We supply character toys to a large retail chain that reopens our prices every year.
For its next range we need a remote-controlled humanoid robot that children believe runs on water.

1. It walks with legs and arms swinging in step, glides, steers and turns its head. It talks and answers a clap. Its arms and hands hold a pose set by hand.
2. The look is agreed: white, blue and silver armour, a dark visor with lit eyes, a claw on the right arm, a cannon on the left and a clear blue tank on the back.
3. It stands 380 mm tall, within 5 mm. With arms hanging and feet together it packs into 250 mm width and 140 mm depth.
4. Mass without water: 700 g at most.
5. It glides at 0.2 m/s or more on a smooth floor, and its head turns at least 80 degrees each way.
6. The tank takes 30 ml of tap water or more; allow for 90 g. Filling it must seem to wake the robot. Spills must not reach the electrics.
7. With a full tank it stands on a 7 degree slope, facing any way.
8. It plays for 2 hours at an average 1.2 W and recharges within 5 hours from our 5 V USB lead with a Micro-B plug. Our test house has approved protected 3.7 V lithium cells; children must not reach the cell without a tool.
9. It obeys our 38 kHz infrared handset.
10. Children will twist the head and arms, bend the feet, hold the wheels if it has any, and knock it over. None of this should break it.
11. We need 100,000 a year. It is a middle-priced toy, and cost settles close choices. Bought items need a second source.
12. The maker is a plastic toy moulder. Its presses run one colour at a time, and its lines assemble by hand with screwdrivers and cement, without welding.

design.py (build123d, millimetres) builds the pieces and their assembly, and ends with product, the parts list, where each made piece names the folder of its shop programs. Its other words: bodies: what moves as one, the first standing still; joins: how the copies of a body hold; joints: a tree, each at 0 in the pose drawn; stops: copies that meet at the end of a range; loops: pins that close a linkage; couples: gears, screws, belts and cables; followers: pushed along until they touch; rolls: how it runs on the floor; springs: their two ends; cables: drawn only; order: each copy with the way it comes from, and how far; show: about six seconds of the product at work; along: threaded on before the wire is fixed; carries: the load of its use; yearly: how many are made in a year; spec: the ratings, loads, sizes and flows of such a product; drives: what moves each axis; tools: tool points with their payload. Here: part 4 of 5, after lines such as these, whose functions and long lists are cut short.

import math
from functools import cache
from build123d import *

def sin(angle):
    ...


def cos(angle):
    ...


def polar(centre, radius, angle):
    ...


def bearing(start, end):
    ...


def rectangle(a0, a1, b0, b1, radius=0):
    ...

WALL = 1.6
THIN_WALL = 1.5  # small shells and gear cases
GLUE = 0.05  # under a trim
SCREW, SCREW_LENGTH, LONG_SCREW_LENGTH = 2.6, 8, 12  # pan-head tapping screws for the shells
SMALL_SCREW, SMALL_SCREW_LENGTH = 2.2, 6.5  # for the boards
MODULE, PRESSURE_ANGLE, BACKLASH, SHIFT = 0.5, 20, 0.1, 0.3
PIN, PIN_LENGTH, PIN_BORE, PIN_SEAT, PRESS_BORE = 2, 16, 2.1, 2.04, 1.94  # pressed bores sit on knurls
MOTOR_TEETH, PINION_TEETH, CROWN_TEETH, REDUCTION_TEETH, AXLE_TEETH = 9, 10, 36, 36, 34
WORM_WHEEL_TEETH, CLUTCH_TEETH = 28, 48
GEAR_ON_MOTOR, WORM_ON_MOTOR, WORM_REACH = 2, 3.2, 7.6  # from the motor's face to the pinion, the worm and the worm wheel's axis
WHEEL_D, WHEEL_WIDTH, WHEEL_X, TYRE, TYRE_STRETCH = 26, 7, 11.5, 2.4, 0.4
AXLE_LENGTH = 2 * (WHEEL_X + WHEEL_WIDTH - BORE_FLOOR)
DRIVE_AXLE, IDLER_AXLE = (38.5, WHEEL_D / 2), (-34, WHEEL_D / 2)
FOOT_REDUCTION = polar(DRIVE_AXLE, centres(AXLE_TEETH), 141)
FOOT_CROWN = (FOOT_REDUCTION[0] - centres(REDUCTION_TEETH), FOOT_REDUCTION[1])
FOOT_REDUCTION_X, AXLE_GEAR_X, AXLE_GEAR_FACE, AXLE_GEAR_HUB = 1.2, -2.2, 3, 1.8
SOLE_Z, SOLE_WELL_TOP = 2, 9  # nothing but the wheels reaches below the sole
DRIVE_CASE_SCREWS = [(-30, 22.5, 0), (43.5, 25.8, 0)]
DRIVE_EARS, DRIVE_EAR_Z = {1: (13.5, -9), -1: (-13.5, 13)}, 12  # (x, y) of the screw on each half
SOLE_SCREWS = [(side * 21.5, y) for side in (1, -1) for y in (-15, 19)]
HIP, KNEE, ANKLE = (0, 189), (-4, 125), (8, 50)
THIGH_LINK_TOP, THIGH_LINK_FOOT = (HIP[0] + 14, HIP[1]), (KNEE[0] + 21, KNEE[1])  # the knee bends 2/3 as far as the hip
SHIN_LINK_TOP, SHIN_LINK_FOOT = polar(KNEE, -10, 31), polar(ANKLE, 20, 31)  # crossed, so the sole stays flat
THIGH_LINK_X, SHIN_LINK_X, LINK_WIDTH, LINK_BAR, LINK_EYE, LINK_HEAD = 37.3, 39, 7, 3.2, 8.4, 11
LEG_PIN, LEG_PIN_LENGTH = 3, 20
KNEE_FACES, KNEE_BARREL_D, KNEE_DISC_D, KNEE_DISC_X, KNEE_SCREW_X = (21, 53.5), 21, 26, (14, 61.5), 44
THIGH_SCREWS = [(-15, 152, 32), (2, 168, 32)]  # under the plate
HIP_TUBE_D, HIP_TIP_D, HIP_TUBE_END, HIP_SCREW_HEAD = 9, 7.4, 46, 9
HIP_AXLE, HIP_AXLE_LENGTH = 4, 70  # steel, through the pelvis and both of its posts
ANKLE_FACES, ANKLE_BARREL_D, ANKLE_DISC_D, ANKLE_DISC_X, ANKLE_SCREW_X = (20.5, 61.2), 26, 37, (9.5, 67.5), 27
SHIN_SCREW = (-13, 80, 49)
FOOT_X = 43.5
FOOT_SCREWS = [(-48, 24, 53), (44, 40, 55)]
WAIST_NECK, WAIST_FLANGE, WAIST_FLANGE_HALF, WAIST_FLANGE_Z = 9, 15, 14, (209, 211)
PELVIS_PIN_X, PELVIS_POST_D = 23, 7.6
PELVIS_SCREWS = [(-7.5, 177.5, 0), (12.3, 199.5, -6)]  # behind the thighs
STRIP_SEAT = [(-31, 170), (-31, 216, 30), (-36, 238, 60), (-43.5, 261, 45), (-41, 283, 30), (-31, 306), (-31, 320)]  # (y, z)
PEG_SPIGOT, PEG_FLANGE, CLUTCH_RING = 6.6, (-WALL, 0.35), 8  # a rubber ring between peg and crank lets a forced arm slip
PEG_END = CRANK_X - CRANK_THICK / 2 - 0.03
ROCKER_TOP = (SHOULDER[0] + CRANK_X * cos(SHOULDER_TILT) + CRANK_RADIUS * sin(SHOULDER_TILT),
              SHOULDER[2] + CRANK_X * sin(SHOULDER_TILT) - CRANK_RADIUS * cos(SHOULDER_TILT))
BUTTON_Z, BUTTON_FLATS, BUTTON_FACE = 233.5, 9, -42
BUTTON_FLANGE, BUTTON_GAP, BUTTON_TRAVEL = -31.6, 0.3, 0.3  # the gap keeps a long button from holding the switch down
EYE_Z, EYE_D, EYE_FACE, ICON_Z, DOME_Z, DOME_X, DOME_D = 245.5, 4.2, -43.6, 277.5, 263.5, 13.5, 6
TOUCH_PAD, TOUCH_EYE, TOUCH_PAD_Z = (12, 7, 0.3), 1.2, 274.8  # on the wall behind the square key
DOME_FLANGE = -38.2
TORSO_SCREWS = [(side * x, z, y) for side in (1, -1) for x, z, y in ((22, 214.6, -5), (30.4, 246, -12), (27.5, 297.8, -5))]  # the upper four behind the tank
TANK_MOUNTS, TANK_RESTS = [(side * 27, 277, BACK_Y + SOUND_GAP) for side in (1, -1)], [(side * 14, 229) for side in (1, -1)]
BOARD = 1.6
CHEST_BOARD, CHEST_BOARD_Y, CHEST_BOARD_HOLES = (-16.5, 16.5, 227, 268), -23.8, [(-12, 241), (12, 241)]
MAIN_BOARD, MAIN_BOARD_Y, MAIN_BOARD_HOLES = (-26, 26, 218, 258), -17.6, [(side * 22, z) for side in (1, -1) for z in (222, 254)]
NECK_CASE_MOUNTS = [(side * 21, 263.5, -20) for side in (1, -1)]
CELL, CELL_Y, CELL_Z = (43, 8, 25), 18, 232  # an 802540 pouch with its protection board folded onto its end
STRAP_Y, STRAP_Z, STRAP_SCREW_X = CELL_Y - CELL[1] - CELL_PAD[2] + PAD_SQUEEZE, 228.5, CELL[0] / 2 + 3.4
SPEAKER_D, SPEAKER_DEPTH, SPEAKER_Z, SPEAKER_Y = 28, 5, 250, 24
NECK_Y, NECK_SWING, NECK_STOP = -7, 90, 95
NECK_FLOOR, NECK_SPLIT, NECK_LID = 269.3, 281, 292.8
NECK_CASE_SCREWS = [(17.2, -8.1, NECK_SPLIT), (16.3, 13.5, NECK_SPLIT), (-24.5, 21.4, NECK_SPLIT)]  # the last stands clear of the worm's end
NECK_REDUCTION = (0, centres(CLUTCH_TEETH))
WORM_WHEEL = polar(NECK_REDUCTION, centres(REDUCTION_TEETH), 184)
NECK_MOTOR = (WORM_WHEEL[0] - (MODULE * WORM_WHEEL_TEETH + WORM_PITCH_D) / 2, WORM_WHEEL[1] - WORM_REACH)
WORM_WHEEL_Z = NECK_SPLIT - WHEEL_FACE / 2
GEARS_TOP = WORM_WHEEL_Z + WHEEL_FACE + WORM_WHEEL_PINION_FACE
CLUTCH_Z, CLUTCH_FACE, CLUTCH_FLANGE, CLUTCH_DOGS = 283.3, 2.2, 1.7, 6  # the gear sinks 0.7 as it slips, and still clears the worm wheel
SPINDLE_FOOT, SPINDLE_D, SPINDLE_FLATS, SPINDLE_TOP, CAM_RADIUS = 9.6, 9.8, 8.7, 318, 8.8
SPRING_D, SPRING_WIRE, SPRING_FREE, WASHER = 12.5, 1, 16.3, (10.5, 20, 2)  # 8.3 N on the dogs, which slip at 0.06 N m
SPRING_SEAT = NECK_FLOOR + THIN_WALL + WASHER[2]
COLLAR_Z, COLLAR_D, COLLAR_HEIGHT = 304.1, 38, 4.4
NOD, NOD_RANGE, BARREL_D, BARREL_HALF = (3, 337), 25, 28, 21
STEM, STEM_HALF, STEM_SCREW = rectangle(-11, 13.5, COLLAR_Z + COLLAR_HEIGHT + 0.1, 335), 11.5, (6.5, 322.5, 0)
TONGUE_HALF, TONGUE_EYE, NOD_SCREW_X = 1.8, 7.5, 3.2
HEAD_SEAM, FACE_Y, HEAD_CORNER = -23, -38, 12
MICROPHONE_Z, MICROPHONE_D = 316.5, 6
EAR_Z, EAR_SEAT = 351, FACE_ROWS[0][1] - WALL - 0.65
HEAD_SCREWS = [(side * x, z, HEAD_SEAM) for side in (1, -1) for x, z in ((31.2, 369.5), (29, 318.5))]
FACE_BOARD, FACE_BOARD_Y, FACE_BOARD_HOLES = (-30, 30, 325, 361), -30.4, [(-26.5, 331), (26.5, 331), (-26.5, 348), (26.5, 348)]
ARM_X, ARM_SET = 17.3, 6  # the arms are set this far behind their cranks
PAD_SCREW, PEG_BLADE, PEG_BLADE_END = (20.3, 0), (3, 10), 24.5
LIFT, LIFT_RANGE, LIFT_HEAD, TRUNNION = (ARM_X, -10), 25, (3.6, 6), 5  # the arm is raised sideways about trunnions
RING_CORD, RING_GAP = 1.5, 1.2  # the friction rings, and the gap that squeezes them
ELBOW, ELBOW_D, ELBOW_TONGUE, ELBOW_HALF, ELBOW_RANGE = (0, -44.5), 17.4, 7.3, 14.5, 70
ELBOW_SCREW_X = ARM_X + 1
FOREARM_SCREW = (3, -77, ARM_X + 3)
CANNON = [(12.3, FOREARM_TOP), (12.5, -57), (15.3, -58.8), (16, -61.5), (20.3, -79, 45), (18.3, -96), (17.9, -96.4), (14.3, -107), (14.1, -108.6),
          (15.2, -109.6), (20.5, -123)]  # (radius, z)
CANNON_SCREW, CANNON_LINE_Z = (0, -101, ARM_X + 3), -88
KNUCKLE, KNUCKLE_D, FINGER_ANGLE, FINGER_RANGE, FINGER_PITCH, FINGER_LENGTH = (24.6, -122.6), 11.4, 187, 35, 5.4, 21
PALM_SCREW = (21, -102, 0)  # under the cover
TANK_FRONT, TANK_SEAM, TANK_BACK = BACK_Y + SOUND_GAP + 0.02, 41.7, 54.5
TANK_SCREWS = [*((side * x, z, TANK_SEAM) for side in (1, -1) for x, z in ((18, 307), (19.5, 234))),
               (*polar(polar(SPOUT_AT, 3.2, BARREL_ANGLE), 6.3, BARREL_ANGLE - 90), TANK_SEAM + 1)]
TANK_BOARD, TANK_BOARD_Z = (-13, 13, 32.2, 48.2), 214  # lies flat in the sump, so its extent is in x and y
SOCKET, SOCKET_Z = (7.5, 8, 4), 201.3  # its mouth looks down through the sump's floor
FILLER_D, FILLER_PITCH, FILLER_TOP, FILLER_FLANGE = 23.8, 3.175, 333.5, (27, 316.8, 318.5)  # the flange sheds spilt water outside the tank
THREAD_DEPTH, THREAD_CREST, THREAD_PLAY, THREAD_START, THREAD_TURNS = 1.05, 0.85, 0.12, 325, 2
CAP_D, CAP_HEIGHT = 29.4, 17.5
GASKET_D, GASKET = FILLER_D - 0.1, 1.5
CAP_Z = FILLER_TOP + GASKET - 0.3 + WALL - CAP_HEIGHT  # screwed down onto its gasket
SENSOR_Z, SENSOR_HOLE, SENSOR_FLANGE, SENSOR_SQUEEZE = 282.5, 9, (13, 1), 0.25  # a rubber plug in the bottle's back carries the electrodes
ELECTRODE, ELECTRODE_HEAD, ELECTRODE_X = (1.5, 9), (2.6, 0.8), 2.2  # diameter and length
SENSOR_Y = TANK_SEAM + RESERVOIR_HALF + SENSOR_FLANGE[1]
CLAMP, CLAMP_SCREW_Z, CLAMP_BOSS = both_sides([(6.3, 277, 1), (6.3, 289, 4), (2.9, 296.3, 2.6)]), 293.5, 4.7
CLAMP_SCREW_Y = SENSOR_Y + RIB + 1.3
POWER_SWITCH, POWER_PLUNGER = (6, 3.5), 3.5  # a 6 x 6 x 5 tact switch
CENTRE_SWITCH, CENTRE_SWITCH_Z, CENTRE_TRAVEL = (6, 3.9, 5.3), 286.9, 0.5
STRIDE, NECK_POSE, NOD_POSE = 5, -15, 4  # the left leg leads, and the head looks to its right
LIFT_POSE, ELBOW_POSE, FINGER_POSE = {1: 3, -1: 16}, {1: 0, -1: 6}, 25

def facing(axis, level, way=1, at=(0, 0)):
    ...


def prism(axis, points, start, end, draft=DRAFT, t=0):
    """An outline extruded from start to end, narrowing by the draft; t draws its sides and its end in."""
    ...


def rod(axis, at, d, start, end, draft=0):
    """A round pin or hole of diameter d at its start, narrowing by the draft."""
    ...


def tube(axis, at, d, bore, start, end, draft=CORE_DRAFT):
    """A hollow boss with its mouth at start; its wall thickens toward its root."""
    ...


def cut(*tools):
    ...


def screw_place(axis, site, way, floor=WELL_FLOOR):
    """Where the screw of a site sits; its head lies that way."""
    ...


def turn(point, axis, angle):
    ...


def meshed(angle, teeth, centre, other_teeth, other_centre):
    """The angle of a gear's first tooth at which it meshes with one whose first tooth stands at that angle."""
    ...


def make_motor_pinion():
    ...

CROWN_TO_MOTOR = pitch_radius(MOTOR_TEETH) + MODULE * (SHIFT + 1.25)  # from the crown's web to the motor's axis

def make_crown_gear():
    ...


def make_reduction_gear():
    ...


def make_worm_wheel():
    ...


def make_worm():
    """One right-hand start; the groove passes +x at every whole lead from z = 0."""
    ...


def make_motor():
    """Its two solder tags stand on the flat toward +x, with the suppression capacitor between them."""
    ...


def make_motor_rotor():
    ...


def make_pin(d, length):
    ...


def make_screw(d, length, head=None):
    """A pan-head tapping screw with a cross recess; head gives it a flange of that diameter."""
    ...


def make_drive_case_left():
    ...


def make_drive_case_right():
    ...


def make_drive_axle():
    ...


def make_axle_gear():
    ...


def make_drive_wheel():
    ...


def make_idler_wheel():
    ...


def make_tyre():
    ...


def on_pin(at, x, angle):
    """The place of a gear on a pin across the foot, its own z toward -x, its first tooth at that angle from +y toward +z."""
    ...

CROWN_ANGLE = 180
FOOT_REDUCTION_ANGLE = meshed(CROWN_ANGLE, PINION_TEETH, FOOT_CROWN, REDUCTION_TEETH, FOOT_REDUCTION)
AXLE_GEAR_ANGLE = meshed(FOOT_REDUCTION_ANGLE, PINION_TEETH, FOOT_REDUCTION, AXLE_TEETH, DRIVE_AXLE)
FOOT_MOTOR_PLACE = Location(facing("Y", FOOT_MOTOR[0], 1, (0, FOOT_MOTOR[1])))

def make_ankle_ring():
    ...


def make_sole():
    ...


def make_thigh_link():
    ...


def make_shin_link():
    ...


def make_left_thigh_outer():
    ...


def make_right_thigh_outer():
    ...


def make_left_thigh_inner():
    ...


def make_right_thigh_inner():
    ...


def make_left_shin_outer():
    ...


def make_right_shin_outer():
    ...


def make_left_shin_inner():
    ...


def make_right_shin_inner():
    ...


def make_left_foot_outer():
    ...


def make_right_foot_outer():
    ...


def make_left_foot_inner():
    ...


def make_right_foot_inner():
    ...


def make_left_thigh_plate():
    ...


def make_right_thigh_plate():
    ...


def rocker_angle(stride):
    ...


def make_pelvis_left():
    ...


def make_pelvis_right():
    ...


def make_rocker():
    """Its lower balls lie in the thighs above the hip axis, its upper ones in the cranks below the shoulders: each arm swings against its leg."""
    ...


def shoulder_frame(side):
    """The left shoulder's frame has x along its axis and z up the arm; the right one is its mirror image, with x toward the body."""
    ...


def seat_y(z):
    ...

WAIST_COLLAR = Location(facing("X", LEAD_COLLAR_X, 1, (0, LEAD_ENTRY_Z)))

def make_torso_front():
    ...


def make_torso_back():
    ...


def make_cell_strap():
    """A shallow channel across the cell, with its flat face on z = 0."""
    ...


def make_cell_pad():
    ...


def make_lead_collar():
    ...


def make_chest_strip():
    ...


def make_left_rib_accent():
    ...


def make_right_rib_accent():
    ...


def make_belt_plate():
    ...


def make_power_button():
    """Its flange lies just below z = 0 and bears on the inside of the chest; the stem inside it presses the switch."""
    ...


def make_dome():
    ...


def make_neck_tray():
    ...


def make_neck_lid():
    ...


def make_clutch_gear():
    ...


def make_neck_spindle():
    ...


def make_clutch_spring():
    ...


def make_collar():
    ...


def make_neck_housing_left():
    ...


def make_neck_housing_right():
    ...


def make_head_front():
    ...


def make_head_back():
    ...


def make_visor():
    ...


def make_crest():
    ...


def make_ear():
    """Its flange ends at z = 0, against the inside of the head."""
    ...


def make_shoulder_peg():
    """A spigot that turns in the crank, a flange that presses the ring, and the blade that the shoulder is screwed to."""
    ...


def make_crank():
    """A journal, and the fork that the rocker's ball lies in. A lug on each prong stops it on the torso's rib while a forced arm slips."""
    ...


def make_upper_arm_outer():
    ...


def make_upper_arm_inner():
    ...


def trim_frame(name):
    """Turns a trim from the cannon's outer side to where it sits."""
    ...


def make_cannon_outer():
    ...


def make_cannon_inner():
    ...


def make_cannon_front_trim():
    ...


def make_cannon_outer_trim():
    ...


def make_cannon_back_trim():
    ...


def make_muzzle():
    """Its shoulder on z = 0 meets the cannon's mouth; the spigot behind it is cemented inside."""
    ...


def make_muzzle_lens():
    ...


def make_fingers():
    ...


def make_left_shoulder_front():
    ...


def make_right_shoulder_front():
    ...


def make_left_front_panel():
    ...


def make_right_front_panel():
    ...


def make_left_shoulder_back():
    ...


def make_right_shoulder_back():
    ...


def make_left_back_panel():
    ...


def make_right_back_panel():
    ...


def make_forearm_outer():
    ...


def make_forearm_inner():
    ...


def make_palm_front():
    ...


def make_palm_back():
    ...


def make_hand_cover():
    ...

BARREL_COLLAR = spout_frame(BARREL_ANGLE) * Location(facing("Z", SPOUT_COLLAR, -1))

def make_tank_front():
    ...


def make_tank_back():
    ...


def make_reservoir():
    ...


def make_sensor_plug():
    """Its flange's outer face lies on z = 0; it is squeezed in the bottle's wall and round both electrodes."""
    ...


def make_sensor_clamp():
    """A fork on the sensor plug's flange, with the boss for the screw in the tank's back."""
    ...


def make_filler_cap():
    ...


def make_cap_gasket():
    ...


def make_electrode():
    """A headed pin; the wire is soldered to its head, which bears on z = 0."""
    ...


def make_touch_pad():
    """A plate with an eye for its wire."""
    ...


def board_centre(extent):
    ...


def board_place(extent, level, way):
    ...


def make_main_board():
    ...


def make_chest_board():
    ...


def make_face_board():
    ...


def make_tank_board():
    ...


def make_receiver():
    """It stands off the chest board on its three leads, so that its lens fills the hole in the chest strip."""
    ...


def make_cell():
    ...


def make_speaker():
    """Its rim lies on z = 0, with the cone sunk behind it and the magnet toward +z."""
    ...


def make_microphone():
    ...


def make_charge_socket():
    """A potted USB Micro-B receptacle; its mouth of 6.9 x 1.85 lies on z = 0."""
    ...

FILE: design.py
def make_power_switch():
    width, height = POWER_SWITCH
    with BuildPart() as part:
        Box(width, width, height, align=(Align.CENTER, Align.CENTER, Align.MIN))
        cut(rod("Z", (0, 0), POWER_PLUNGER + 0.1, 1.5 - BUTTON_TRAVEL, height + 1))
    return part.part


def make_power_plunger():
    with BuildPart() as part:
        add(rod("Z", (0, 0), POWER_PLUNGER, 1.5, CHEST_BOARD_Y - BOARD - BUTTON_FLANGE - 1.2))
    return part.part


def make_centre_switch():
    """A detector switch about its plunger's axis, which is z."""
    width, depth, height = CENTRE_SWITCH
    top = NECK_LID - THIN_WALL - GLUE - CENTRE_SWITCH_Z
    with BuildPart() as part:
        add(prism("Z", rectangle(-width / 2, width / 2, top - height, top), -depth, 0, 0))
        cut(prism("Z", rectangle(-1.55, 1.55, -0.55, 0.55), -2.2 - CENTRE_TRAVEL, 1, 0))
    return part.part


def make_centre_plunger():
    with BuildPart() as part:
        add(prism("Y", [(-1.5, -2), (1.5, -2), (1.5, 1.3, 1.45), (-1.5, 1.3, 1.45)], -0.5, 0.5, 0))
    return part.part


def make_ring(bore):
    with BuildPart() as part:
        Torus((bore + RING_CORD) / 2, RING_CORD / 2)
    return part.part


def make_washer():
    bore, d, thick = WASHER
    with BuildPart() as part:
        add(tube("Z", (0, 0), d, bore, 0, thick, 0))
    return part.part


def across(at, x=0):
    return Vector(x, *at)


def four_bar(pivot, pin, anchor, length):
    """The angle by which a lever with its pin turns about the pivot, to bring the pin that far from the anchor."""
    radius, reach = math.dist(pivot, pin), math.dist(pivot, anchor)
    spread = math.degrees(math.acos((radius ** 2 + reach ** 2 - length ** 2) / (2 * radius * reach)))
    return min(((bearing(pivot, anchor) + way * spread - bearing(pivot, pin) + 180) % 360 - 180 for way in (1, -1)), key=abs)


def leg_places(hip):
    """Thigh, shin, foot and both links of a leg whose hip is turned by that angle about x."""
    seen = lambda place, at: tuple((place * Pos(across(at))).position)[1:]
    lever = lambda place, pivot, pin, anchor, length: place * turn(across(pivot), (1, 0, 0),
            four_bar(pivot, pin, seen(place.inverse(), anchor), length))
    bar = lambda top, end: Location(Plane(across(top), x_dir=across(end) - across(top), z_dir=(1, 0, 0)))
    thigh_at = turn(across(HIP), (1, 0, 0), hip)
    shin_at = lever(thigh_at, KNEE, THIGH_LINK_FOOT, THIGH_LINK_TOP, math.dist(THIGH_LINK_TOP, THIGH_LINK_FOOT))
    foot_at = lever(shin_at, ANKLE, SHIN_LINK_FOOT, seen(thigh_at, SHIN_LINK_TOP), math.dist(SHIN_LINK_TOP, SHIN_LINK_FOOT))
    return {"thigh": thigh_at, "shin": shin_at, "foot": foot_at, "thigh link": bar(THIGH_LINK_TOP, seen(shin_at, THIGH_LINK_FOOT)),
            "shin link": bar(seen(thigh_at, SHIN_LINK_TOP), seen(foot_at, SHIN_LINK_FOOT))}


def bend(places, upper, lower):
    return (places[upper].inverse() * places[lower]).orientation.X


def shoulder_angle(stride):
    """How far the left crank swings back when the left leg leads by that angle."""
    ball = (shoulder_frame(1).inverse() * Rot(0, 0, rocker_angle(stride)) * Pos(ROCKER_TOP[0], 0, ROCKER_TOP[1])).position
    return bearing((0, 0), (-ball.Z, ball.Y))


SIDES = {1: "left", -1: "right"}
at_rest = {"torso": Pos(0, 0, -(leg_places(-STRIDE)["foot"] * Pos(0, 0, 0)).position.Z)}
at_rest["rocker"] = at_rest["torso"] * Rot(0, 0, rocker_angle(STRIDE))
at_rest["neck drive"] = at_rest["torso"] * Pos(0, NECK_Y)
at_rest["neck"] = at_rest["neck drive"] * Rot(0, 0, NECK_POSE)
at_rest["head"] = at_rest["neck"] * turn(across(NOD), (-1, 0, 0), NOD_POSE)
for side, name in SIDES.items():
    at_rest |= {f"{name} {link_name}": at_rest["torso"] * place for link_name, place in leg_places(-side * STRIDE).items()}
    at_rest[f"{name} drive"] = at_rest[f"{name} foot"] * Pos(side * FOOT_X, 0)
    at_rest[f"{name} crank"] = at_rest["torso"] * shoulder_frame(side) * Rot(side * shoulder_angle(STRIDE), 0, 0)
    at_rest[f"{name} shoulder"] = at_rest[f"{name} crank"] * Rot(ARM_SET, 0, 0)
    at_rest[f"{name} upper arm"] = at_rest[f"{name} shoulder"] * turn((side * LIFT[0], 0, LIFT[1]), (0, -side, 0), LIFT_POSE[side])
    at_rest[f"{name} forearm"] = at_rest[f"{name} upper arm"] * turn(across(ELBOW), (-1, 0, 0), ELBOW_POSE[side])
at_rest["fingers"] = at_rest["right forearm"] * Location(Plane((-KNUCKLE[0], 0, KNUCKLE[1]), x_dir=(-1, 0, 0), z_dir=(0, 0, 1))) * Rot(0,
        -FINGER_ANGLE - FINGER_POSE, 0)


def handed(side, place):
    """A place on the left, or its mirror image on the right."""
    plane, flip = Plane(place), lambda v: Vector(side * v.X, v.Y, v.Z)
    return Location(Plane(flip(plane.origin), x_dir=flip(plane.x_dir), z_dir=flip(plane.z_dir)))


def both(link_name, *places):
    """Those places on the left link, then their mirror images on the right one."""
    return [at_rest[f"{name} {link_name}"] * handed(side, place) for side, name in SIDES.items() for place in places]


def each_drive(*places):
    return [at_rest[f"{name} drive"] * place for name in SIDES.values() for place in places]


def on_axis(axis, level, way, at):
    return Location(facing(axis, level, way, at))


def upright_gear(at, z, angle, way=1):
    return at_rest["neck drive"] * Location(Plane((*at, z), x_dir=(cos(angle), sin(angle), 0), z_dir=(0, 0, way)))


NECK_REDUCTION_ANGLE = meshed(NECK_POSE, CLUTCH_TEETH, (0, 0), PINION_TEETH, NECK_REDUCTION)
WORM_WHEEL_ANGLE = meshed(NECK_REDUCTION_ANGLE, REDUCTION_TEETH, NECK_REDUCTION, PINION_TEETH, WORM_WHEEL)
WORM_ANGLE = WORM_WHEEL_TEETH * (WORM_WHEEL_ANGLE - 180) - 360 * (WORM_REACH - WORM_ON_MOTOR) / (math.pi * MODULE)
NECK_MOTOR_PLACE = at_rest["neck drive"] * on_axis("Y", NECK_MOTOR[1], 1, (NECK_MOTOR[0], NECK_SPLIT))
TOUCH_FACE = Plane((0, seat_y(TOUCH_PAD_Z), TOUCH_PAD_Z), x_dir=(1, 0, 0),
                   z_dir=across(polar((0, 0), 1, bearing(STRIP_SEAT[3], STRIP_SEAT[4]) - 90))).offset(WALL + GLUE)
TANK_BOARD_PLACE = Location(Plane((*board_centre(TANK_BOARD), TANK_BOARD_Z + BOARD), x_dir=(-1, 0, 0), z_dir=(0, 0, -1)))  # its parts hang under it
CENTRE_SWITCH_PLACE = at_rest["neck drive"] * Location(Plane((0, -CAM_RADIUS - 1.3 + CENTRE_TRAVEL, CENTRE_SWITCH_Z), x_dir=(-1, 0, 0),
        z_dir=(0, 1, 0)))
POWER_SWITCH_PLACE = at_rest["torso"] * on_axis("Y", CHEST_BOARD_Y - BOARD, -1, (0, BUTTON_Z))


if __name__ == "__main__":
    torso, neck_drive, neck, head = (at_rest[name] for name in ("torso", "neck drive", "neck", "head"))
    cannon_arm, claw_arm = at_rest["left forearm"], at_rest["right forearm"]
    screw, long_screw = make_screw(SCREW, SCREW_LENGTH), make_screw(SCREW, LONG_SCREW_LENGTH)
    small_screw, flange_screw = make_screw(SMALL_SCREW, SMALL_SCREW_LENGTH), make_screw(SCREW, SCREW_LENGTH, HIP_SCREW_HEAD)
    gear_pin, axle, link_pin = make_pin(PIN, PIN_LENGTH), make_drive_axle(), make_pin(LEG_PIN, LEG_PIN_LENGTH)
    motor, motor_rotor, motor_pinion = make_motor(), make_motor_rotor(), make_motor_pinion()
    crown_gear, reduction_gear, axle_gear = make_crown_gear(), make_reduction_gear(), make_axle_gear()
    drive_case_left, drive_case_right = make_drive_case_left(), make_drive_case_right()
    drive_wheel, idler_wheel, tyre = make_drive_wheel(), make_idler_wheel(), make_tyre()
    sole, ankle_ring, thigh_link, shin_link = make_sole(), make_ankle_ring(), make_thigh_link(), make_shin_link()
    upper_arm_outer, upper_arm_inner, shoulder_peg, crank = make_upper_arm_outer(), make_upper_arm_inner(), make_shoulder_peg(), make_crank()
    dome, ear, electrode, lead_collar = make_dome(), make_ear(), make_electrode(), make_lead_collar()
    large_ring, lift_ring = make_ring(CLUTCH_RING), make_ring(TRUNNION)
    wheel_places = lambda at: each_drive(*(on_axis("X", way * WHEEL_X, way, at) for way in (1, -1)))
    pin_in = lambda at, x: on_axis("X", x - LEG_PIN_LENGTH / 2, 1, at)
    muzzle_place = cannon_arm * on_axis("Z", CANNON[-1][1], -1, (ARM_X, 0))
    assembly = Compound(children=[
        torso * make_torso_front(),  # Torso front-1
        torso * make_torso_back(),  # Torso back-1
        *[torso * screw_place("Y", site, 1) * screw for site in TORSO_SCREWS],  # Torso screw
        torso * make_chest_strip(),  # Chest strip-1
        torso * make_belt_plate(),  # Belt plate-1
        torso * make_left_rib_accent(),  # Left rib accent-1
        torso * make_right_rib_accent(),  # Right rib accent-1
        *[torso * on_axis("Y", DOME_FLANGE + GLUE, -1, (x, DOME_Z)) * dome for x in (-DOME_X, 0, DOME_X)],  # Dome
        torso * on_axis("Y", BUTTON_FLANGE, -1, (0, BUTTON_Z)) * make_power_button(),  # Power button-1
        POWER_SWITCH_PLACE * make_power_switch(),  # Power switch-1
        POWER_SWITCH_PLACE * make_power_plunger(),  # Power switch plunger-1
        torso * board_place(CHEST_BOARD, CHEST_BOARD_Y, -1) * make_chest_board(),  # Chest board-1
        torso * make_receiver(),  # Infrared receiver-1
        torso * Location(TOUCH_FACE) * make_touch_pad(),  # Touch pad-1
        *[torso * on_axis("Y", CHEST_BOARD_Y, 1, at) * small_screw for at in CHEST_BOARD_HOLES],  # Chest board screw
        torso * board_place(MAIN_BOARD, MAIN_BOARD_Y, 1) * make_main_board(),  # Main board-1
        *[torso * on_axis("Y", MAIN_BOARD_Y + BOARD, 1, at) * small_screw for at in MAIN_BOARD_HOLES],  # Main board screw
        torso * on_axis("Y", CELL_Y, -1, (0, CELL_Z)) * make_cell(),  # Cell-1
        torso * on_axis("Y", STRAP_Y, 1, (0, STRAP_Z)) * make_cell_pad(),  # Cell pad-1
        torso * on_axis("Y", STRAP_Y, -1, (0, STRAP_Z)) * make_cell_strap(),  # Cell strap-1
        *[torso * screw_place("Y", (way * STRAP_SCREW_X, STRAP_Z, STRAP_Y), -1) * screw for way in (1, -1)],  # Cell strap screw
        torso * on_axis("Y", SPEAKER_Y - GLUE, -1, (0, SPEAKER_Z)) * make_speaker(),  # Speaker-1
        torso * WAIST_COLLAR * lead_collar,  # Lead collar-1
        torso * BARREL_COLLAR * lead_collar,  # Lead collar-2
        torso * make_pelvis_left(),  # Pelvis left-1
        torso * make_pelvis_right(),  # Pelvis right-1
        *[torso * screw_place("X", site, 1) * screw for site in PELVIS_SCREWS],  # Pelvis screw
        *[torso * on_axis("X", side * PELVIS_PIN_X, side, THIGH_LINK_TOP) * link_pin for side in SIDES],  # Pelvis pin
        *[torso * on_axis("X", side * HIP_TUBE_END, side, HIP) * flange_screw for side in SIDES],  # Hip screw
        torso * on_axis("X", -HIP_AXLE_LENGTH / 2, 1, HIP) * make_pin(HIP_AXLE, HIP_AXLE_LENGTH),  # Hip axle-1
        at_rest["rocker"] * make_rocker(),  # Rocker-1

        torso * make_tank_front(),  # Tank front-1
        torso * make_tank_back(),  # Tank back-1
        *[torso * screw_place("Y", site, 1) * screw for site in TANK_SCREWS],  # Tank screw
        *[torso * screw_place("Y", (x, z, TANK_FRONT), 1) * screw for x, z, _ in TANK_MOUNTS],  # Tank mount screw
        torso * make_reservoir(),  # Reservoir-1
        torso * on_axis("Y", SENSOR_Y, -1, (0, SENSOR_Z)) * make_sensor_plug(),  # Sensor plug-1
        *[torso * on_axis("Y", SENSOR_Y, 1, (x, SENSOR_Z)) * electrode for x in (-ELECTRODE_X, ELECTRODE_X)],  # Electrode
        torso * make_sensor_clamp(),  # Sensor clamp-1

        torso * on_axis("Y", CLAMP_SCREW_Y, 1, (0, CLAMP_SCREW_Z)) * small_screw,  # Sensor clamp screw-1
        torso * TANK_BOARD_PLACE * make_tank_board(),  # Tank board-1
        torso * Pos(0, TANK_SEAM, SOCKET_Z) * make_charge_socket(),  # Charge socket-1
        torso * Pos(0, TANK_SEAM, CAP_Z) * make_filler_cap(),  # Filler cap-1
        torso * Pos(0, TANK_SEAM, CAP_Z + CAP_HEIGHT - WALL - GASKET) * make_cap_gasket(),  # Cap gasket-1

        neck_drive * make_neck_tray(),  # Neck tray-1
        neck_drive * make_neck_lid(),  # Neck lid-1
        *[neck_drive * screw_place("Z", site, 1) * screw for site in NECK_CASE_SCREWS],  # Neck case screw
        *[torso * screw_place("Y", site, 1) * screw for site in NECK_CASE_MOUNTS],  # Neck mount screw
        NECK_MOTOR_PLACE * Rot(0, 0, 180) * motor,  # Neck motor-1
        NECK_MOTOR_PLACE * motor_rotor,  # Neck motor rotor-1
        NECK_MOTOR_PLACE * Pos(0, 0, WORM_ON_MOTOR) * Rot(0, 0, WORM_ANGLE) * make_worm(),  # Worm-1
        upright_gear(WORM_WHEEL, WORM_WHEEL_Z, WORM_WHEEL_ANGLE) * make_worm_wheel(),  # Worm wheel-1
        upright_gear(NECK_REDUCTION, GEARS_TOP, NECK_REDUCTION_ANGLE, -1) * reduction_gear,  # Neck reduction gear-1
        *[upright_gear(at, NECK_LID - 1.3 - PIN_LENGTH, 0) * gear_pin for at in (WORM_WHEEL, NECK_REDUCTION)],  # Neck gear pin
        neck * Pos(0, 0, CLUTCH_Z) * make_clutch_gear(),  # Clutch gear-1
        neck * Pos(0, 0, SPRING_SEAT) * make_clutch_spring(),  # Clutch spring-1
        neck * Pos(0, 0, NECK_FLOOR + THIN_WALL) * make_washer(),  # Thrust washer-1
        neck * make_neck_spindle(),  # Neck spindle-1
        CENTRE_SWITCH_PLACE * make_centre_switch(),  # Centre switch-1
        CENTRE_SWITCH_PLACE * make_centre_plunger(),  # Centre switch plunger-1
        neck * Pos(0, 0, COLLAR_Z) * make_collar(),  # Collar-1
        neck * make_neck_housing_left(),  # Neck housing left-1
        neck * make_neck_housing_right(),  # Neck housing right-1
        *[neck * screw_place("X", site, -1) * screw for site in ((*NOD, NOD_SCREW_X), STEM_SCREW)],  # Neck housing screw
        neck * on_axis("X", -TONGUE_HALF - RING_GAP / 2, 1, NOD) * large_ring,  # Nod ring-1

        head * make_head_front(),  # Head front-1
        head * make_head_back(),  # Head back-1
        *[head * screw_place("Y", site, 1) * screw for site in HEAD_SCREWS],  # Head screw
        head * make_visor(),  # Visor-1
        head * make_crest(),  # Crest-1
        *[head * handed(side, on_axis("X", EAR_SEAT, 1, (HEAD_SEAM, EAR_Z))) * ear for side in SIDES],  # Ear
        head * board_place(FACE_BOARD, FACE_BOARD_Y, -1) * make_face_board(),  # Face board-1
        *[head * on_axis("Y", FACE_BOARD_Y - BOARD, -1, at) * small_screw for at in FACE_BOARD_HOLES],  # Face board screw
        head * on_axis("Y", FACE_Y + WALL + GLUE, 1, (0, MICROPHONE_Z)) * make_microphone(),  # Microphone-1

        *[place * crank for place in both("crank", Pos())],  # Crank
        *[place * shoulder_peg for place in both("shoulder", Pos())],  # Shoulder peg
        *[place * large_ring for place in both("shoulder", on_axis("X", PEG_FLANGE[0] - RING_GAP / 2, 1, (0, 0)))],  # Shoulder ring
        *[place * flange_screw for place in both("shoulder", on_axis("X", PEG_END, -1, (0, 0)))],  # Crank screw
        at_rest["left shoulder"] * make_left_shoulder_front(),  # Left shoulder front-1
        at_rest["left shoulder"] * make_left_shoulder_back(),  # Left shoulder back-1
        at_rest["left shoulder"] * make_left_front_panel(),  # Left front panel-1
        at_rest["left shoulder"] * make_left_back_panel(),  # Left back panel-1
        at_rest["right shoulder"] * make_right_shoulder_front(),  # Right shoulder front-1
        at_rest["right shoulder"] * make_right_shoulder_back(),  # Right shoulder back-1
        at_rest["right shoulder"] * make_right_front_panel(),  # Right front panel-1
        at_rest["right shoulder"] * make_right_back_panel(),  # Right back panel-1
        *[place * long_screw for place in both("shoulder", screw_place("Y", (*PAD_SCREW, PEG_BLADE[0] / 2), 1))],  # Shoulder screw
        *[place * lift_ring for place in both("shoulder", on_axis("Y", LIFT_HEAD[1] + RING_GAP / 2, 1, LIFT))],  # Lift ring
        *[place * upper_arm_outer for place in both("upper arm", Pos())],  # Upper arm outer
        *[place * upper_arm_inner for place in both("upper arm", Pos())],  # Upper arm inner
        *[place * large_ring for place in both("forearm", on_axis("X", ARM_X - ELBOW_TONGUE - RING_GAP / 2, 1, ELBOW))],  # Elbow ring
        *[place * screw for place in both("forearm", screw_place("X", (*ELBOW, ELBOW_SCREW_X), -1))],  # Elbow screw
        cannon_arm * make_cannon_outer(),  # Cannon outer-1
        cannon_arm * make_cannon_inner(),  # Cannon inner-1
        cannon_arm * screw_place("X", CANNON_SCREW, -1) * screw,  # Cannon screw-1
        cannon_arm * trim_frame("front") * make_cannon_front_trim(),  # Cannon front trim-1
        cannon_arm * trim_frame("outer") * make_cannon_outer_trim(),  # Cannon outer trim-1
        cannon_arm * trim_frame("back") * make_cannon_back_trim(),  # Cannon back trim-1
        muzzle_place * make_muzzle(),  # Muzzle-1
        muzzle_place * Pos(0, 0, GLUE) * make_muzzle_lens(),  # Muzzle lens-1
        claw_arm * make_forearm_outer(),  # Forearm outer-1
        claw_arm * make_forearm_inner(),  # Forearm inner-1
        claw_arm * handed(-1, screw_place("X", FOREARM_SCREW, -1)) * screw,  # Forearm screw-1
        claw_arm * make_palm_front(),  # Palm front-1
        claw_arm * make_palm_back(),  # Palm back-1
        claw_arm * handed(-1, screw_place("Y", PALM_SCREW, 1)) * screw,  # Palm screw-1
        claw_arm * make_hand_cover(),  # Hand cover-1
        claw_arm * handed(-1, on_axis("Y", -2 * FINGER_PITCH - RING_GAP / 2, 1, KNUCKLE)) * make_ring(4),  # Knuckle ring-1
        at_rest["fingers"] * make_fingers(),  # Fingers-1

        at_rest["left thigh"] * make_left_thigh_outer(),  # Left thigh outer-1
        at_rest["left thigh"] * make_left_thigh_inner(),  # Left thigh inner-1
        at_rest["left thigh"] * make_left_thigh_plate(),  # Left thigh plate-1
        at_rest["left shin"] * make_left_shin_outer(),  # Left shin outer-1
        at_rest["left shin"] * make_left_shin_inner(),  # Left shin inner-1
        at_rest["left foot"] * make_left_foot_outer(),  # Left foot outer-1
        at_rest["left foot"] * make_left_foot_inner(),  # Left foot inner-1
        at_rest["right thigh"] * make_right_thigh_outer(),  # Right thigh outer-1
        at_rest["right thigh"] * make_right_thigh_inner(),  # Right thigh inner-1
        at_rest["right thigh"] * make_right_thigh_plate(),  # Right thigh plate-1
        at_rest["right shin"] * make_right_shin_outer(),  # Right shin outer-1
        at_rest["right shin"] * make_right_shin_inner(),  # Right shin inner-1
        at_rest["right foot"] * make_right_foot_outer(),  # Right foot outer-1
        at_rest["right foot"] * make_right_foot_inner(),  # Right foot inner-1
        *[place * ankle_ring for place in both("shin", on_axis("X", ANKLE_DISC_X[1] + GLUE, 1, ANKLE))],  # Ankle ring
        *[at_rest[f"{name} thigh link"] * Pos(0, 0, side * THIGH_LINK_X - LINK_WIDTH / 2) * thigh_link for side, name in SIDES.items()],  # Thigh link
        *[at_rest[f"{name} shin link"] * Pos(0, 0, side * SHIN_LINK_X - LINK_WIDTH / 2) * shin_link for side, name in SIDES.items()],  # Shin link
        *[place * link_pin for place in both("thigh", pin_in(SHIN_LINK_TOP, SHIN_LINK_X))],  # Thigh pin
        *[place * link_pin for place in both("shin", pin_in(THIGH_LINK_FOOT, THIGH_LINK_X))],  # Shin pin
        *[place * link_pin for place in both("foot", pin_in(SHIN_LINK_FOOT, SHIN_LINK_X))],  # Foot pin
        *[place * screw for place in both("thigh", *(screw_place("X", site, 1) for site in THIGH_SCREWS))],  # Thigh screw
        *[place * screw for place in both("shin", *(screw_place("X", site, -1) for site in ((*KNEE, KNEE_SCREW_X), SHIN_SCREW)))],  # Shin screw
        *[place * screw for place in both("shin", screw_place("X", (*ANKLE, ANKLE_SCREW_X), 1))],  # Ankle screw
        *[place * screw for place in both("foot", *(screw_place("X", site, -1) for site in FOOT_SCREWS))],  # Foot screw

        *[place * sole for place in each_drive(Pos())],  # Sole
        *[place * screw for place in each_drive(*(screw_place("Z", (*at, SOLE_WELL_TOP), -1) for at in SOLE_SCREWS))],  # Sole screw
        *[place * drive_case_left for place in each_drive(Pos())],  # Drive case left
        *[place * drive_case_right for place in each_drive(Pos())],  # Drive case right
        *[place * screw for place in each_drive(*(screw_place("X", site, 1) for site in DRIVE_CASE_SCREWS))],  # Drive case screw
        *[place * screw for place in each_drive(*(screw_place("Z", (*at, DRIVE_EAR_Z), 1) for at in DRIVE_EARS.values()))],  # Drive mount screw
        *[place * motor for place in each_drive(FOOT_MOTOR_PLACE)],  # Foot motor
        *[place * motor_rotor for place in each_drive(FOOT_MOTOR_PLACE)],  # Foot motor rotor
        *[place * motor_pinion for place in each_drive(FOOT_MOTOR_PLACE * Pos(0, 0, GEAR_ON_MOTOR))],  # Motor pinion
        *[place * crown_gear for place in each_drive(on_pin(FOOT_CROWN, CROWN_TO_MOTOR, CROWN_ANGLE))],  # Crown gear
        *[place * reduction_gear for place in each_drive(on_pin(FOOT_REDUCTION, FOOT_REDUCTION_X, FOOT_REDUCTION_ANGLE))],  # Reduction gear
        *[place * axle_gear for place in each_drive(on_pin(DRIVE_AXLE, AXLE_GEAR_X, AXLE_GEAR_ANGLE))],  # Axle gear
        *[place * gear_pin for place in each_drive(*(on_pin(at, PIN_LENGTH / 2, 0) for at in (FOOT_CROWN, FOOT_REDUCTION)))],  # Gear pin
        *[place * axle for place in each_drive(on_pin(DRIVE_AXLE, AXLE_LENGTH / 2, 0))],  # Drive axle
        *[place * axle for place in each_drive(on_pin(IDLER_AXLE, AXLE_LENGTH / 2, 0))],  # Idler axle
        *[place * drive_wheel for place in wheel_places(DRIVE_AXLE)],  # Drive wheel
        *[place * tyre for place in wheel_places(DRIVE_AXLE)],  # Tyre
        *[place * idler_wheel for place in wheel_places(IDLER_AXLE)],  # Idler wheel
    ])


# ---------------------------------------------------------------- the product
WHITE, SILVER, BLUE, BLACK, NATURAL = "#f2f1f6 plastic", "#b4b6ba paint", "#2a3fb0 plastic", "#141416 plastic", "#f4f1e6 plastic"
ACETAL, MOTOR = "acetal (POM)", "130 brushed DC motor 3 V 8000 rpm, with knurled shaft and suppression capacitor"
X, Y, Z = Vector(1, 0, 0), Vector(0, 1, 0), Vector(0, 0, 1)


def made(material, finish, *names):
    return {name: {"folder": name.lower().replace(" ", "_"), "material": material, "finish": finish} for name in names}


def bought(what, *names, **words):
    return {name: {"bought": what, **words} for name in names}


def left_and_right(*names):
    return [f"{side} {name}" for side in ("Left", "Right") for name in names]


def one(*names):
    return [f"{name}-1" for name in names]


def several(name, count):
    return [f"{name}-{k + 1}" for k in range(count)]


def own(side, *names, count=1):
    """The copies on one side of the robot; the left's are numbered first."""
    return [copy for name in names for copy in several(name, 2 * count)[(side < 0) * count:][:count]]


def of_side(side, *names):
    return one(*(f"{SIDES[side].title()} {name}" for name in names))


def point(frame, at):
    return [round(v, 4) for v in (at_rest[frame] * Pos(Vector(at))).position]


def direction(frame, way):
    return [round(v, 6) for v in (at_rest[frame] * Pos(Vector(way))).position - at_rest[frame].position]


def joint(name, on, moves, frame, at, axis, span=None, kind="hinge", **words):
    span = {"range": [round(v, 2) for v in sorted(span)]} if span else {}
    return {"name": name, "type": kind, "on": on, "moves": moves, "at": point(frame, at), "axis": direction(frame, axis), **span, **words}


def put(copies, frame="torso", way=None, travel=40, **words):
    return {"put": copies, **({"from": direction(frame, way), "travel": travel} if way else {}), **words}


def group(name, *steps):
    return {"group": name, "steps": list(steps)}


pieces = {
    **made("ABS", WHITE, "Torso front", "Torso back", "Pelvis left", "Pelvis right", "Head front", "Head back", "Neck housing left",
           "Neck housing right", "Upper arm outer", "Upper arm inner",
           "Cannon outer", "Cannon inner", "Forearm outer", "Forearm inner", "Sole",
           *left_and_right("shoulder front", "shoulder back", "thigh outer", "thigh inner", "shin outer", "shin inner", "foot outer", "foot inner")),
    **made("ABS", SILVER, "Chest strip", "Collar", "Crest", "Ankle ring", "Muzzle", "Cannon front trim", "Cannon back trim", "Palm front",
           "Palm back", "Fingers", *left_and_right("thigh plate")),
    **made("ABS", BLUE, "Belt plate", "Hand cover", "Cannon outer trim", *left_and_right("rib accent", "front panel", "back panel")),
    **made("ABS", BLACK, "Power button", "Ear", "Neck tray", "Neck lid", "Drive case left", "Drive case right", "Cell strap"),
    **made(ACETAL, NATURAL, "Motor pinion", "Crown gear", "Reduction gear", "Axle gear", "Worm", "Worm wheel", "Clutch gear", "Neck spindle",
           "Drive wheel", "Idler wheel", "Shoulder peg", "Crank"),
    **made("PA6-GF30", BLACK, "Rocker"),
    **made(ACETAL, BLACK, "Thigh link", "Shin link"),
    **made("PC", "#0a55c0 plastic", "Tank front", "Tank back", "Sensor clamp", "Dome"),
    **made("PC", "#060608 plastic", "Visor"),
    **made("PC", "clear", "Muzzle lens"),
    **made("PP", "#1560d0 plastic", "Filler cap"),
    **made("PETG", "clear", "Reservoir"),
    **made("silicone", "white rubber", "Cap gasket", "Sensor plug"),
    **made("brass C260", "brass", "Touch pad"),
    **made("foam", "black rubber", "Cell pad"),
    **made("PVC", BLACK, "Lead collar"),
    **made("cold-heading steel C10C", "nickel", "Drive axle"),
    **made("rubber NR", "black rubber", "Tyre"),
    **made("stainless steel 304", "stainless steel", "Clutch spring"),
    **made("stainless steel 304", "tin", "Electrode"),
    **made("FR4", "green", "Main board", "Chest board", "Face board", "Tank board"),
    **bought(f"TAPPING {SCREW}x{SCREW_LENGTH}",
             *(f"{name} screw" for name in ("Torso", "Pelvis", "Tank", "Tank mount", "Neck case", "Neck mount", "Neck housing", "Head", "Elbow",
                                            "Cannon", "Forearm", "Palm", "Thigh", "Shin", "Ankle", "Foot", "Sole", "Drive case", "Drive mount",
                                            "Cell strap"))),
    **bought(f"TAPPING {SCREW}x{LONG_SCREW_LENGTH}", "Shoulder screw"),
    **bought(f"TAPPING {SMALL_SCREW}x{SMALL_SCREW_LENGTH}", "Main board screw", "Chest board screw", "Face board screw", "Sensor clamp screw"),
    **bought(f"flange-head tapping screw {SCREW} x {SCREW_LENGTH}", "Hip screw", "Crank screw", material="steel", finish="zinc steel", grams=0.8,
             threads=[{"male": True, "d": SCREW, "pitch": -1.17, "from": [0, 0, 0], "to": [0, 0, -SCREW_LENGTH]}]),
    **bought(f"ISO2338 {PIN}x{PIN_LENGTH}", "Gear pin", "Neck gear pin"),
    **bought(f"ISO2338 {LEG_PIN}x{LEG_PIN_LENGTH}", "Thigh pin", "Shin pin", "Foot pin"),
    **bought(f"ISO2338 {HIP_AXLE}x{HIP_AXLE_LENGTH}", "Hip axle"),
    **bought(f"grooved pin ISO 8741, {LEG_PIN} x {LEG_PIN_LENGTH}", "Pelvis pin", material="steel", finish="steel", grams=1.1),
    **bought(f"ORING {CLUTCH_RING}x{RING_CORD}", "Nod ring", "Elbow ring", "Shoulder ring"),
    **bought(f"ORING {TRUNNION}x{RING_CORD}", "Lift ring"),
    **bought(f"ORING 4x{RING_CORD}", "Knuckle ring"),
    **bought("NYLON M10", "Thrust washer"),
    **bought(MOTOR, "Foot motor", "Neck motor", finish="zinc steel", grams=12),
    **bought(MOTOR, "Foot motor rotor", "Neck motor rotor", finish="steel", grams=5),
    **bought("lithium polymer cell 802540, 3.7 V 700 mAh, with protection circuit and thermistor", "Cell", finish="blue plastic", grams=15),
    **bought("speaker 28 mm 8 ohm 1 W, with waterproof mylar cone", "Speaker", finish="zinc steel", grams=5),
    **bought("infrared receiver TSOP38238, 38 kHz 3.3 V", "Infrared receiver", finish=BLACK, grams=0.3),
    **bought("electret microphone 6 x 2.2 mm", "Microphone", finish="aluminium", grams=0.2),
    **bought("USB Micro-B charge socket 5 V 1 A on leads", "Charge socket", finish=BLACK, grams=0.8),
    **bought("tact switch 6 x 6 x 5 mm, 12 V 50 mA", "Power switch", "Power switch plunger", finish=BLACK, grams=0.1),
    **bought("spring-return detector switch 5 V 10 mA", "Centre switch", "Centre switch plunger", finish=BLACK, grams=0.1),
}
pieces |= {"Neck reduction gear": pieces["Reduction gear"], "Idler axle": pieces["Drive axle"]}

# The clutch gear is listed with the neck; it is only sprung into the spindle's notches, and slips when the head is forced
bodies = {"torso": one("Torso front"), "rocker": one("Rocker"), "button": one("Power button"), "power switch": one("Power switch plunger"),
          "cap": one("Filler cap", "Cap gasket"), "centre switch": one("Centre switch plunger"),
          "neck": [*one("Neck spindle", "Clutch gear", "Collar", "Neck housing left", "Neck housing right", "Nod ring"),
                   *several("Neck housing screw", 2)],
          "head": [*one("Head front", "Head back", "Visor", "Crest", "Face board", "Microphone"), *several("Ear", 2),
                   *several("Head screw", len(HEAD_SCREWS)), *several("Face board screw", len(FACE_BOARD_HOLES))],
          "neck reduction": one("Neck reduction gear"), "worm wheel": one("Worm wheel"), "neck rotor": one("Neck motor rotor", "Worm"),
          "fingers": one("Fingers")}
forearm_copies = {1: one("Cannon outer", "Cannon inner", "Cannon screw", "Cannon front trim", "Cannon outer trim", "Cannon back trim", "Muzzle",
                         "Muzzle lens"),
                  -1: one("Forearm outer", "Forearm inner", "Forearm screw", "Palm front", "Palm back", "Palm screw", "Hand cover", "Knuckle ring")}
# Trims are cemented on their pegs, the speaker is sealed into its seat, and the cell's pad and the touch pad are self-adhesive
joins = [*([copy, "Torso front-1", "glue"]
           for copy in (*one("Chest strip", "Belt plate", "Left rib accent", "Right rib accent", "Touch pad"), *several("Dome", 3))),
         ["Speaker-1", "Torso back-1", "glue"], ["Cell pad-1", "Cell strap-1", "glue"],
         *([copy, "Head front-1", "glue"] for copy in one("Visor", "Crest", "Microphone")),
         *([copy, "Chest board-1", "solder"] for copy in one("Power switch", "Infrared receiver")),
         ["Centre switch-1", "Neck lid-1", "glue"], ["Worm-1", "Neck motor rotor-1", "press"],
         ["Charge socket-1", "Tank front-1", "glue"], ["Sensor plug-1", "Reservoir-1", "press"],
         *([copy, "Sensor plug-1", "press"] for copy in several("Electrode", 2)),
         *([copy, "Cannon outer-1", "glue"] for copy in one("Cannon front trim", "Cannon outer trim", "Cannon back trim", "Muzzle")),
         ["Muzzle lens-1", "Muzzle-1", "glue"], ["Hand cover-1", "Palm back-1", "glue"]]
NOD_SPAN = -NOD_POSE, NOD_RANGE - NOD_POSE
joints = [joint("neck", "torso", "neck", "neck drive", (0, 0, COLLAR_Z), Z, (-NECK_SWING - NECK_POSE, NECK_SWING - NECK_POSE)),
          joint("nod", "neck", "head", "neck", across(NOD), -X, NOD_SPAN, holds_by=one("Nod ring", "Head back")),
          joint("neck reduction", "torso", "neck reduction", "neck drive", (*NECK_REDUCTION, GEARS_TOP), Z),
          joint("worm wheel", "torso", "worm wheel", "neck drive", (*WORM_WHEEL, NECK_SPLIT), Z),
          joint("neck rotor", "torso", "neck rotor", "neck drive", (*NECK_MOTOR, NECK_SPLIT), Y),
          joint("centre switch", "torso", "centre switch", "neck drive", (0, -CAM_RADIUS, CENTRE_SWITCH_Z), -Y, (0, CENTRE_TRAVEL + 0.2), "slide"),
          joint("button", "torso", "button", "torso", (0, BUTTON_FACE, BUTTON_Z), Y, (0, BUTTON_GAP + BUTTON_TRAVEL), "slide", holds_by="hand"),
          joint("power switch", "torso", "power switch", "torso", (0, CHEST_BOARD_Y - BOARD, BUTTON_Z), Y, (0, BUTTON_TRAVEL), "slide"),
          joint("cap", "torso", "cap", "torso", (0, TANK_SEAM, FILLER_TOP), Z, (0, 360 * (THREAD_TURNS + 1)), "screw", pitch=FILLER_PITCH,
                comes_out=True),
          joint("rocker", "torso", "rocker", "torso", (0, 0, WAIST_FLANGE_Z[0]), Z)]
couples = [{"follows": "neck reduction", "drive": "neck", "ratio": -CLUTCH_TEETH / PINION_TEETH,
            "between": one("Neck reduction gear", "Clutch gear")},
           {"follows": "worm wheel", "drive": "neck reduction", "ratio": -REDUCTION_TEETH / PINION_TEETH,
            "between": one("Worm wheel", "Neck reduction gear")},
           {"follows": "neck rotor", "drive": "worm wheel", "ratio": WORM_WHEEL_TEETH, "between": one("Worm", "Worm wheel")}]
stops = [{"joint": "nod", "at": at, "between": one("Head back", "Neck housing left")} for at in NOD_SPAN]
stops += [{"joint": "button", "at": 0, "between": one("Power button", "Torso front")},
          {"joint": "button", "at": BUTTON_GAP + BUTTON_TRAVEL, "between": one("Power button", "Power switch plunger")},
          {"joint": "power switch", "at": BUTTON_TRAVEL, "between": one("Power switch plunger", "Power switch")}]
drives = [{"joint": "neck", "by": one("Neck motor", "Neck motor rotor"), "rated": 0.04, "peak": 0.06, "speed": 90}]  # the clutch slips at the peak
loops, wheels = [], []


def ball_in_slot(body, frame, ball, centre):
    """One of the rocker's balls in its slot, which runs square to the line from where the two axes cross."""
    at = Vector(point("rocker", ball))
    return {"type": "slot", "between": [body, "rocker"], "at": list(at), "axis": list((at - Vector(point("torso", centre))).normalized()),
            "along": list((at - Vector(point("torso", centre))).cross(Vector(direction(frame, Y))).normalized())}


def drive_steps(side):
    frame = f"{SIDES[side]} drive"
    step = lambda names, way, count=1: put(own(side, *names, count=count), frame, way)
    pairs = lambda *names: zip(*(own(side, name, count=2) for name in names))
    return [group(f"{frame} case", step(["Drive case right"], None), step(["Gear pin"], X, 2),
                  group(f"{frame} axle", step(["Drive axle"], None), step(["Axle gear"], X)), put([f"@{frame} axle"], frame, X),
                  step(["Reduction gear"], X),
                  group(f"{frame} motor", step(["Foot motor", "Foot motor rotor"], None), step(["Motor pinion"], Y)),
                  put([f"@{frame} motor"], frame, X),
                  step(["Crown gear"], X), step(["Drive case left"], X), step(["Drive case screw"], X, 2), step(["Idler axle"], X),
                  *(put(list(copies), frame, way) for names in (("Drive wheel", "Idler wheel"), ("Tyre",))
                    for copies, way in zip(pairs(*names), (X, -X)))),
            group(frame, step(["Sole"], None), put([f"@{frame} case"], frame, Z), step(["Drive mount screw"], Z, 2))]


def leg_steps(side):
    """The leg is stacked up on its outer shin half."""
    name, out = SIDES[side], side * X
    inward = lambda copies: put(copies, "torso", -out, 60)
    return [*drive_steps(side),
            group(f"{name} leg", put(of_side(side, "shin outer")), inward(of_side(side, "foot outer")), inward(of_side(side, "thigh outer")),
                  inward(own(side, "Thigh pin", "Shin pin", "Foot pin")),
                  inward(own(side, "Shin link", "Thigh link")), inward(of_side(side, "foot inner", "thigh inner")),
                  inward(own(side, "Foot screw", count=2)), put(own(side, "Thigh screw", count=2), "torso", out),
                  inward(of_side(side, "shin inner")), inward(own(side, "Shin screw", count=2)), put(own(side, "Ankle screw"), "torso", out, 60),
                  put(own(side, "Ankle ring"), "torso", out),
                  put([f"@{name} drive"], f"{name} foot", -Z, 60), put(own(side, "Sole screw", count=len(SOLE_SCREWS)), f"{name} foot", -Z))]


def arm_steps(side):
    name, out = SIDES[side], side * X
    on_forearm, on_shoulder = (lambda copies, way: put(copies, f"{name} forearm", way)), (lambda copies, way: put(copies, f"{name} shoulder", way))
    if side > 0:
        first, end, closing, screws = "Cannon outer", [on_forearm(one("Muzzle"), -out)], "Cannon inner", "Cannon screw"
        trims = [on_forearm(one(piece), way)
                 for piece, way in (("Cannon outer trim", out), ("Cannon front trim", -Y), ("Cannon back trim", Y), ("Muzzle lens", -Z))]
    else:
        claw = group("claw", put(one("Palm front")), *(on_forearm(one(piece), Y) for piece in ("Knuckle ring", "Fingers", "Palm back", "Palm screw")),
                     on_forearm(one("Hand cover"), out))
        first, end, closing, screws, trims = "Forearm outer", [claw, on_forearm(["@claw"], -out)], "Forearm inner", "Forearm screw", []
    return [group(f"{name} upper arm", put(own(side, "Upper arm outer")), on_forearm(own(side, "Upper arm inner"), -out)),
            group(f"{name} forearm", put(one(first)), *end, on_forearm([f"@{name} upper arm"], -out), on_forearm(own(side, "Elbow ring"), -out),
                  on_forearm(one(closing), -out),
                  on_forearm([*own(side, "Elbow screw"), *one(screws)], -out), *trims),
            group(f"{name} clutch", put(own(side, "Shoulder peg")),
                  *(on_shoulder(own(side, piece), -out) for piece in ("Shoulder ring", "Crank", "Crank screw"))),
            group(f"{name} arm", put(of_side(side, "shoulder front")), on_shoulder([f"@{name} forearm"], Y), on_shoulder(own(side, "Lift ring"), Y),
                  on_shoulder([f"@{name} clutch"], Y),
                  on_shoulder(of_side(side, "shoulder back"), Y), on_shoulder(own(side, "Shoulder screw"), Y),
                  on_shoulder(of_side(side, "front panel"), -Y), on_shoulder(of_side(side, "back panel"), Y))]
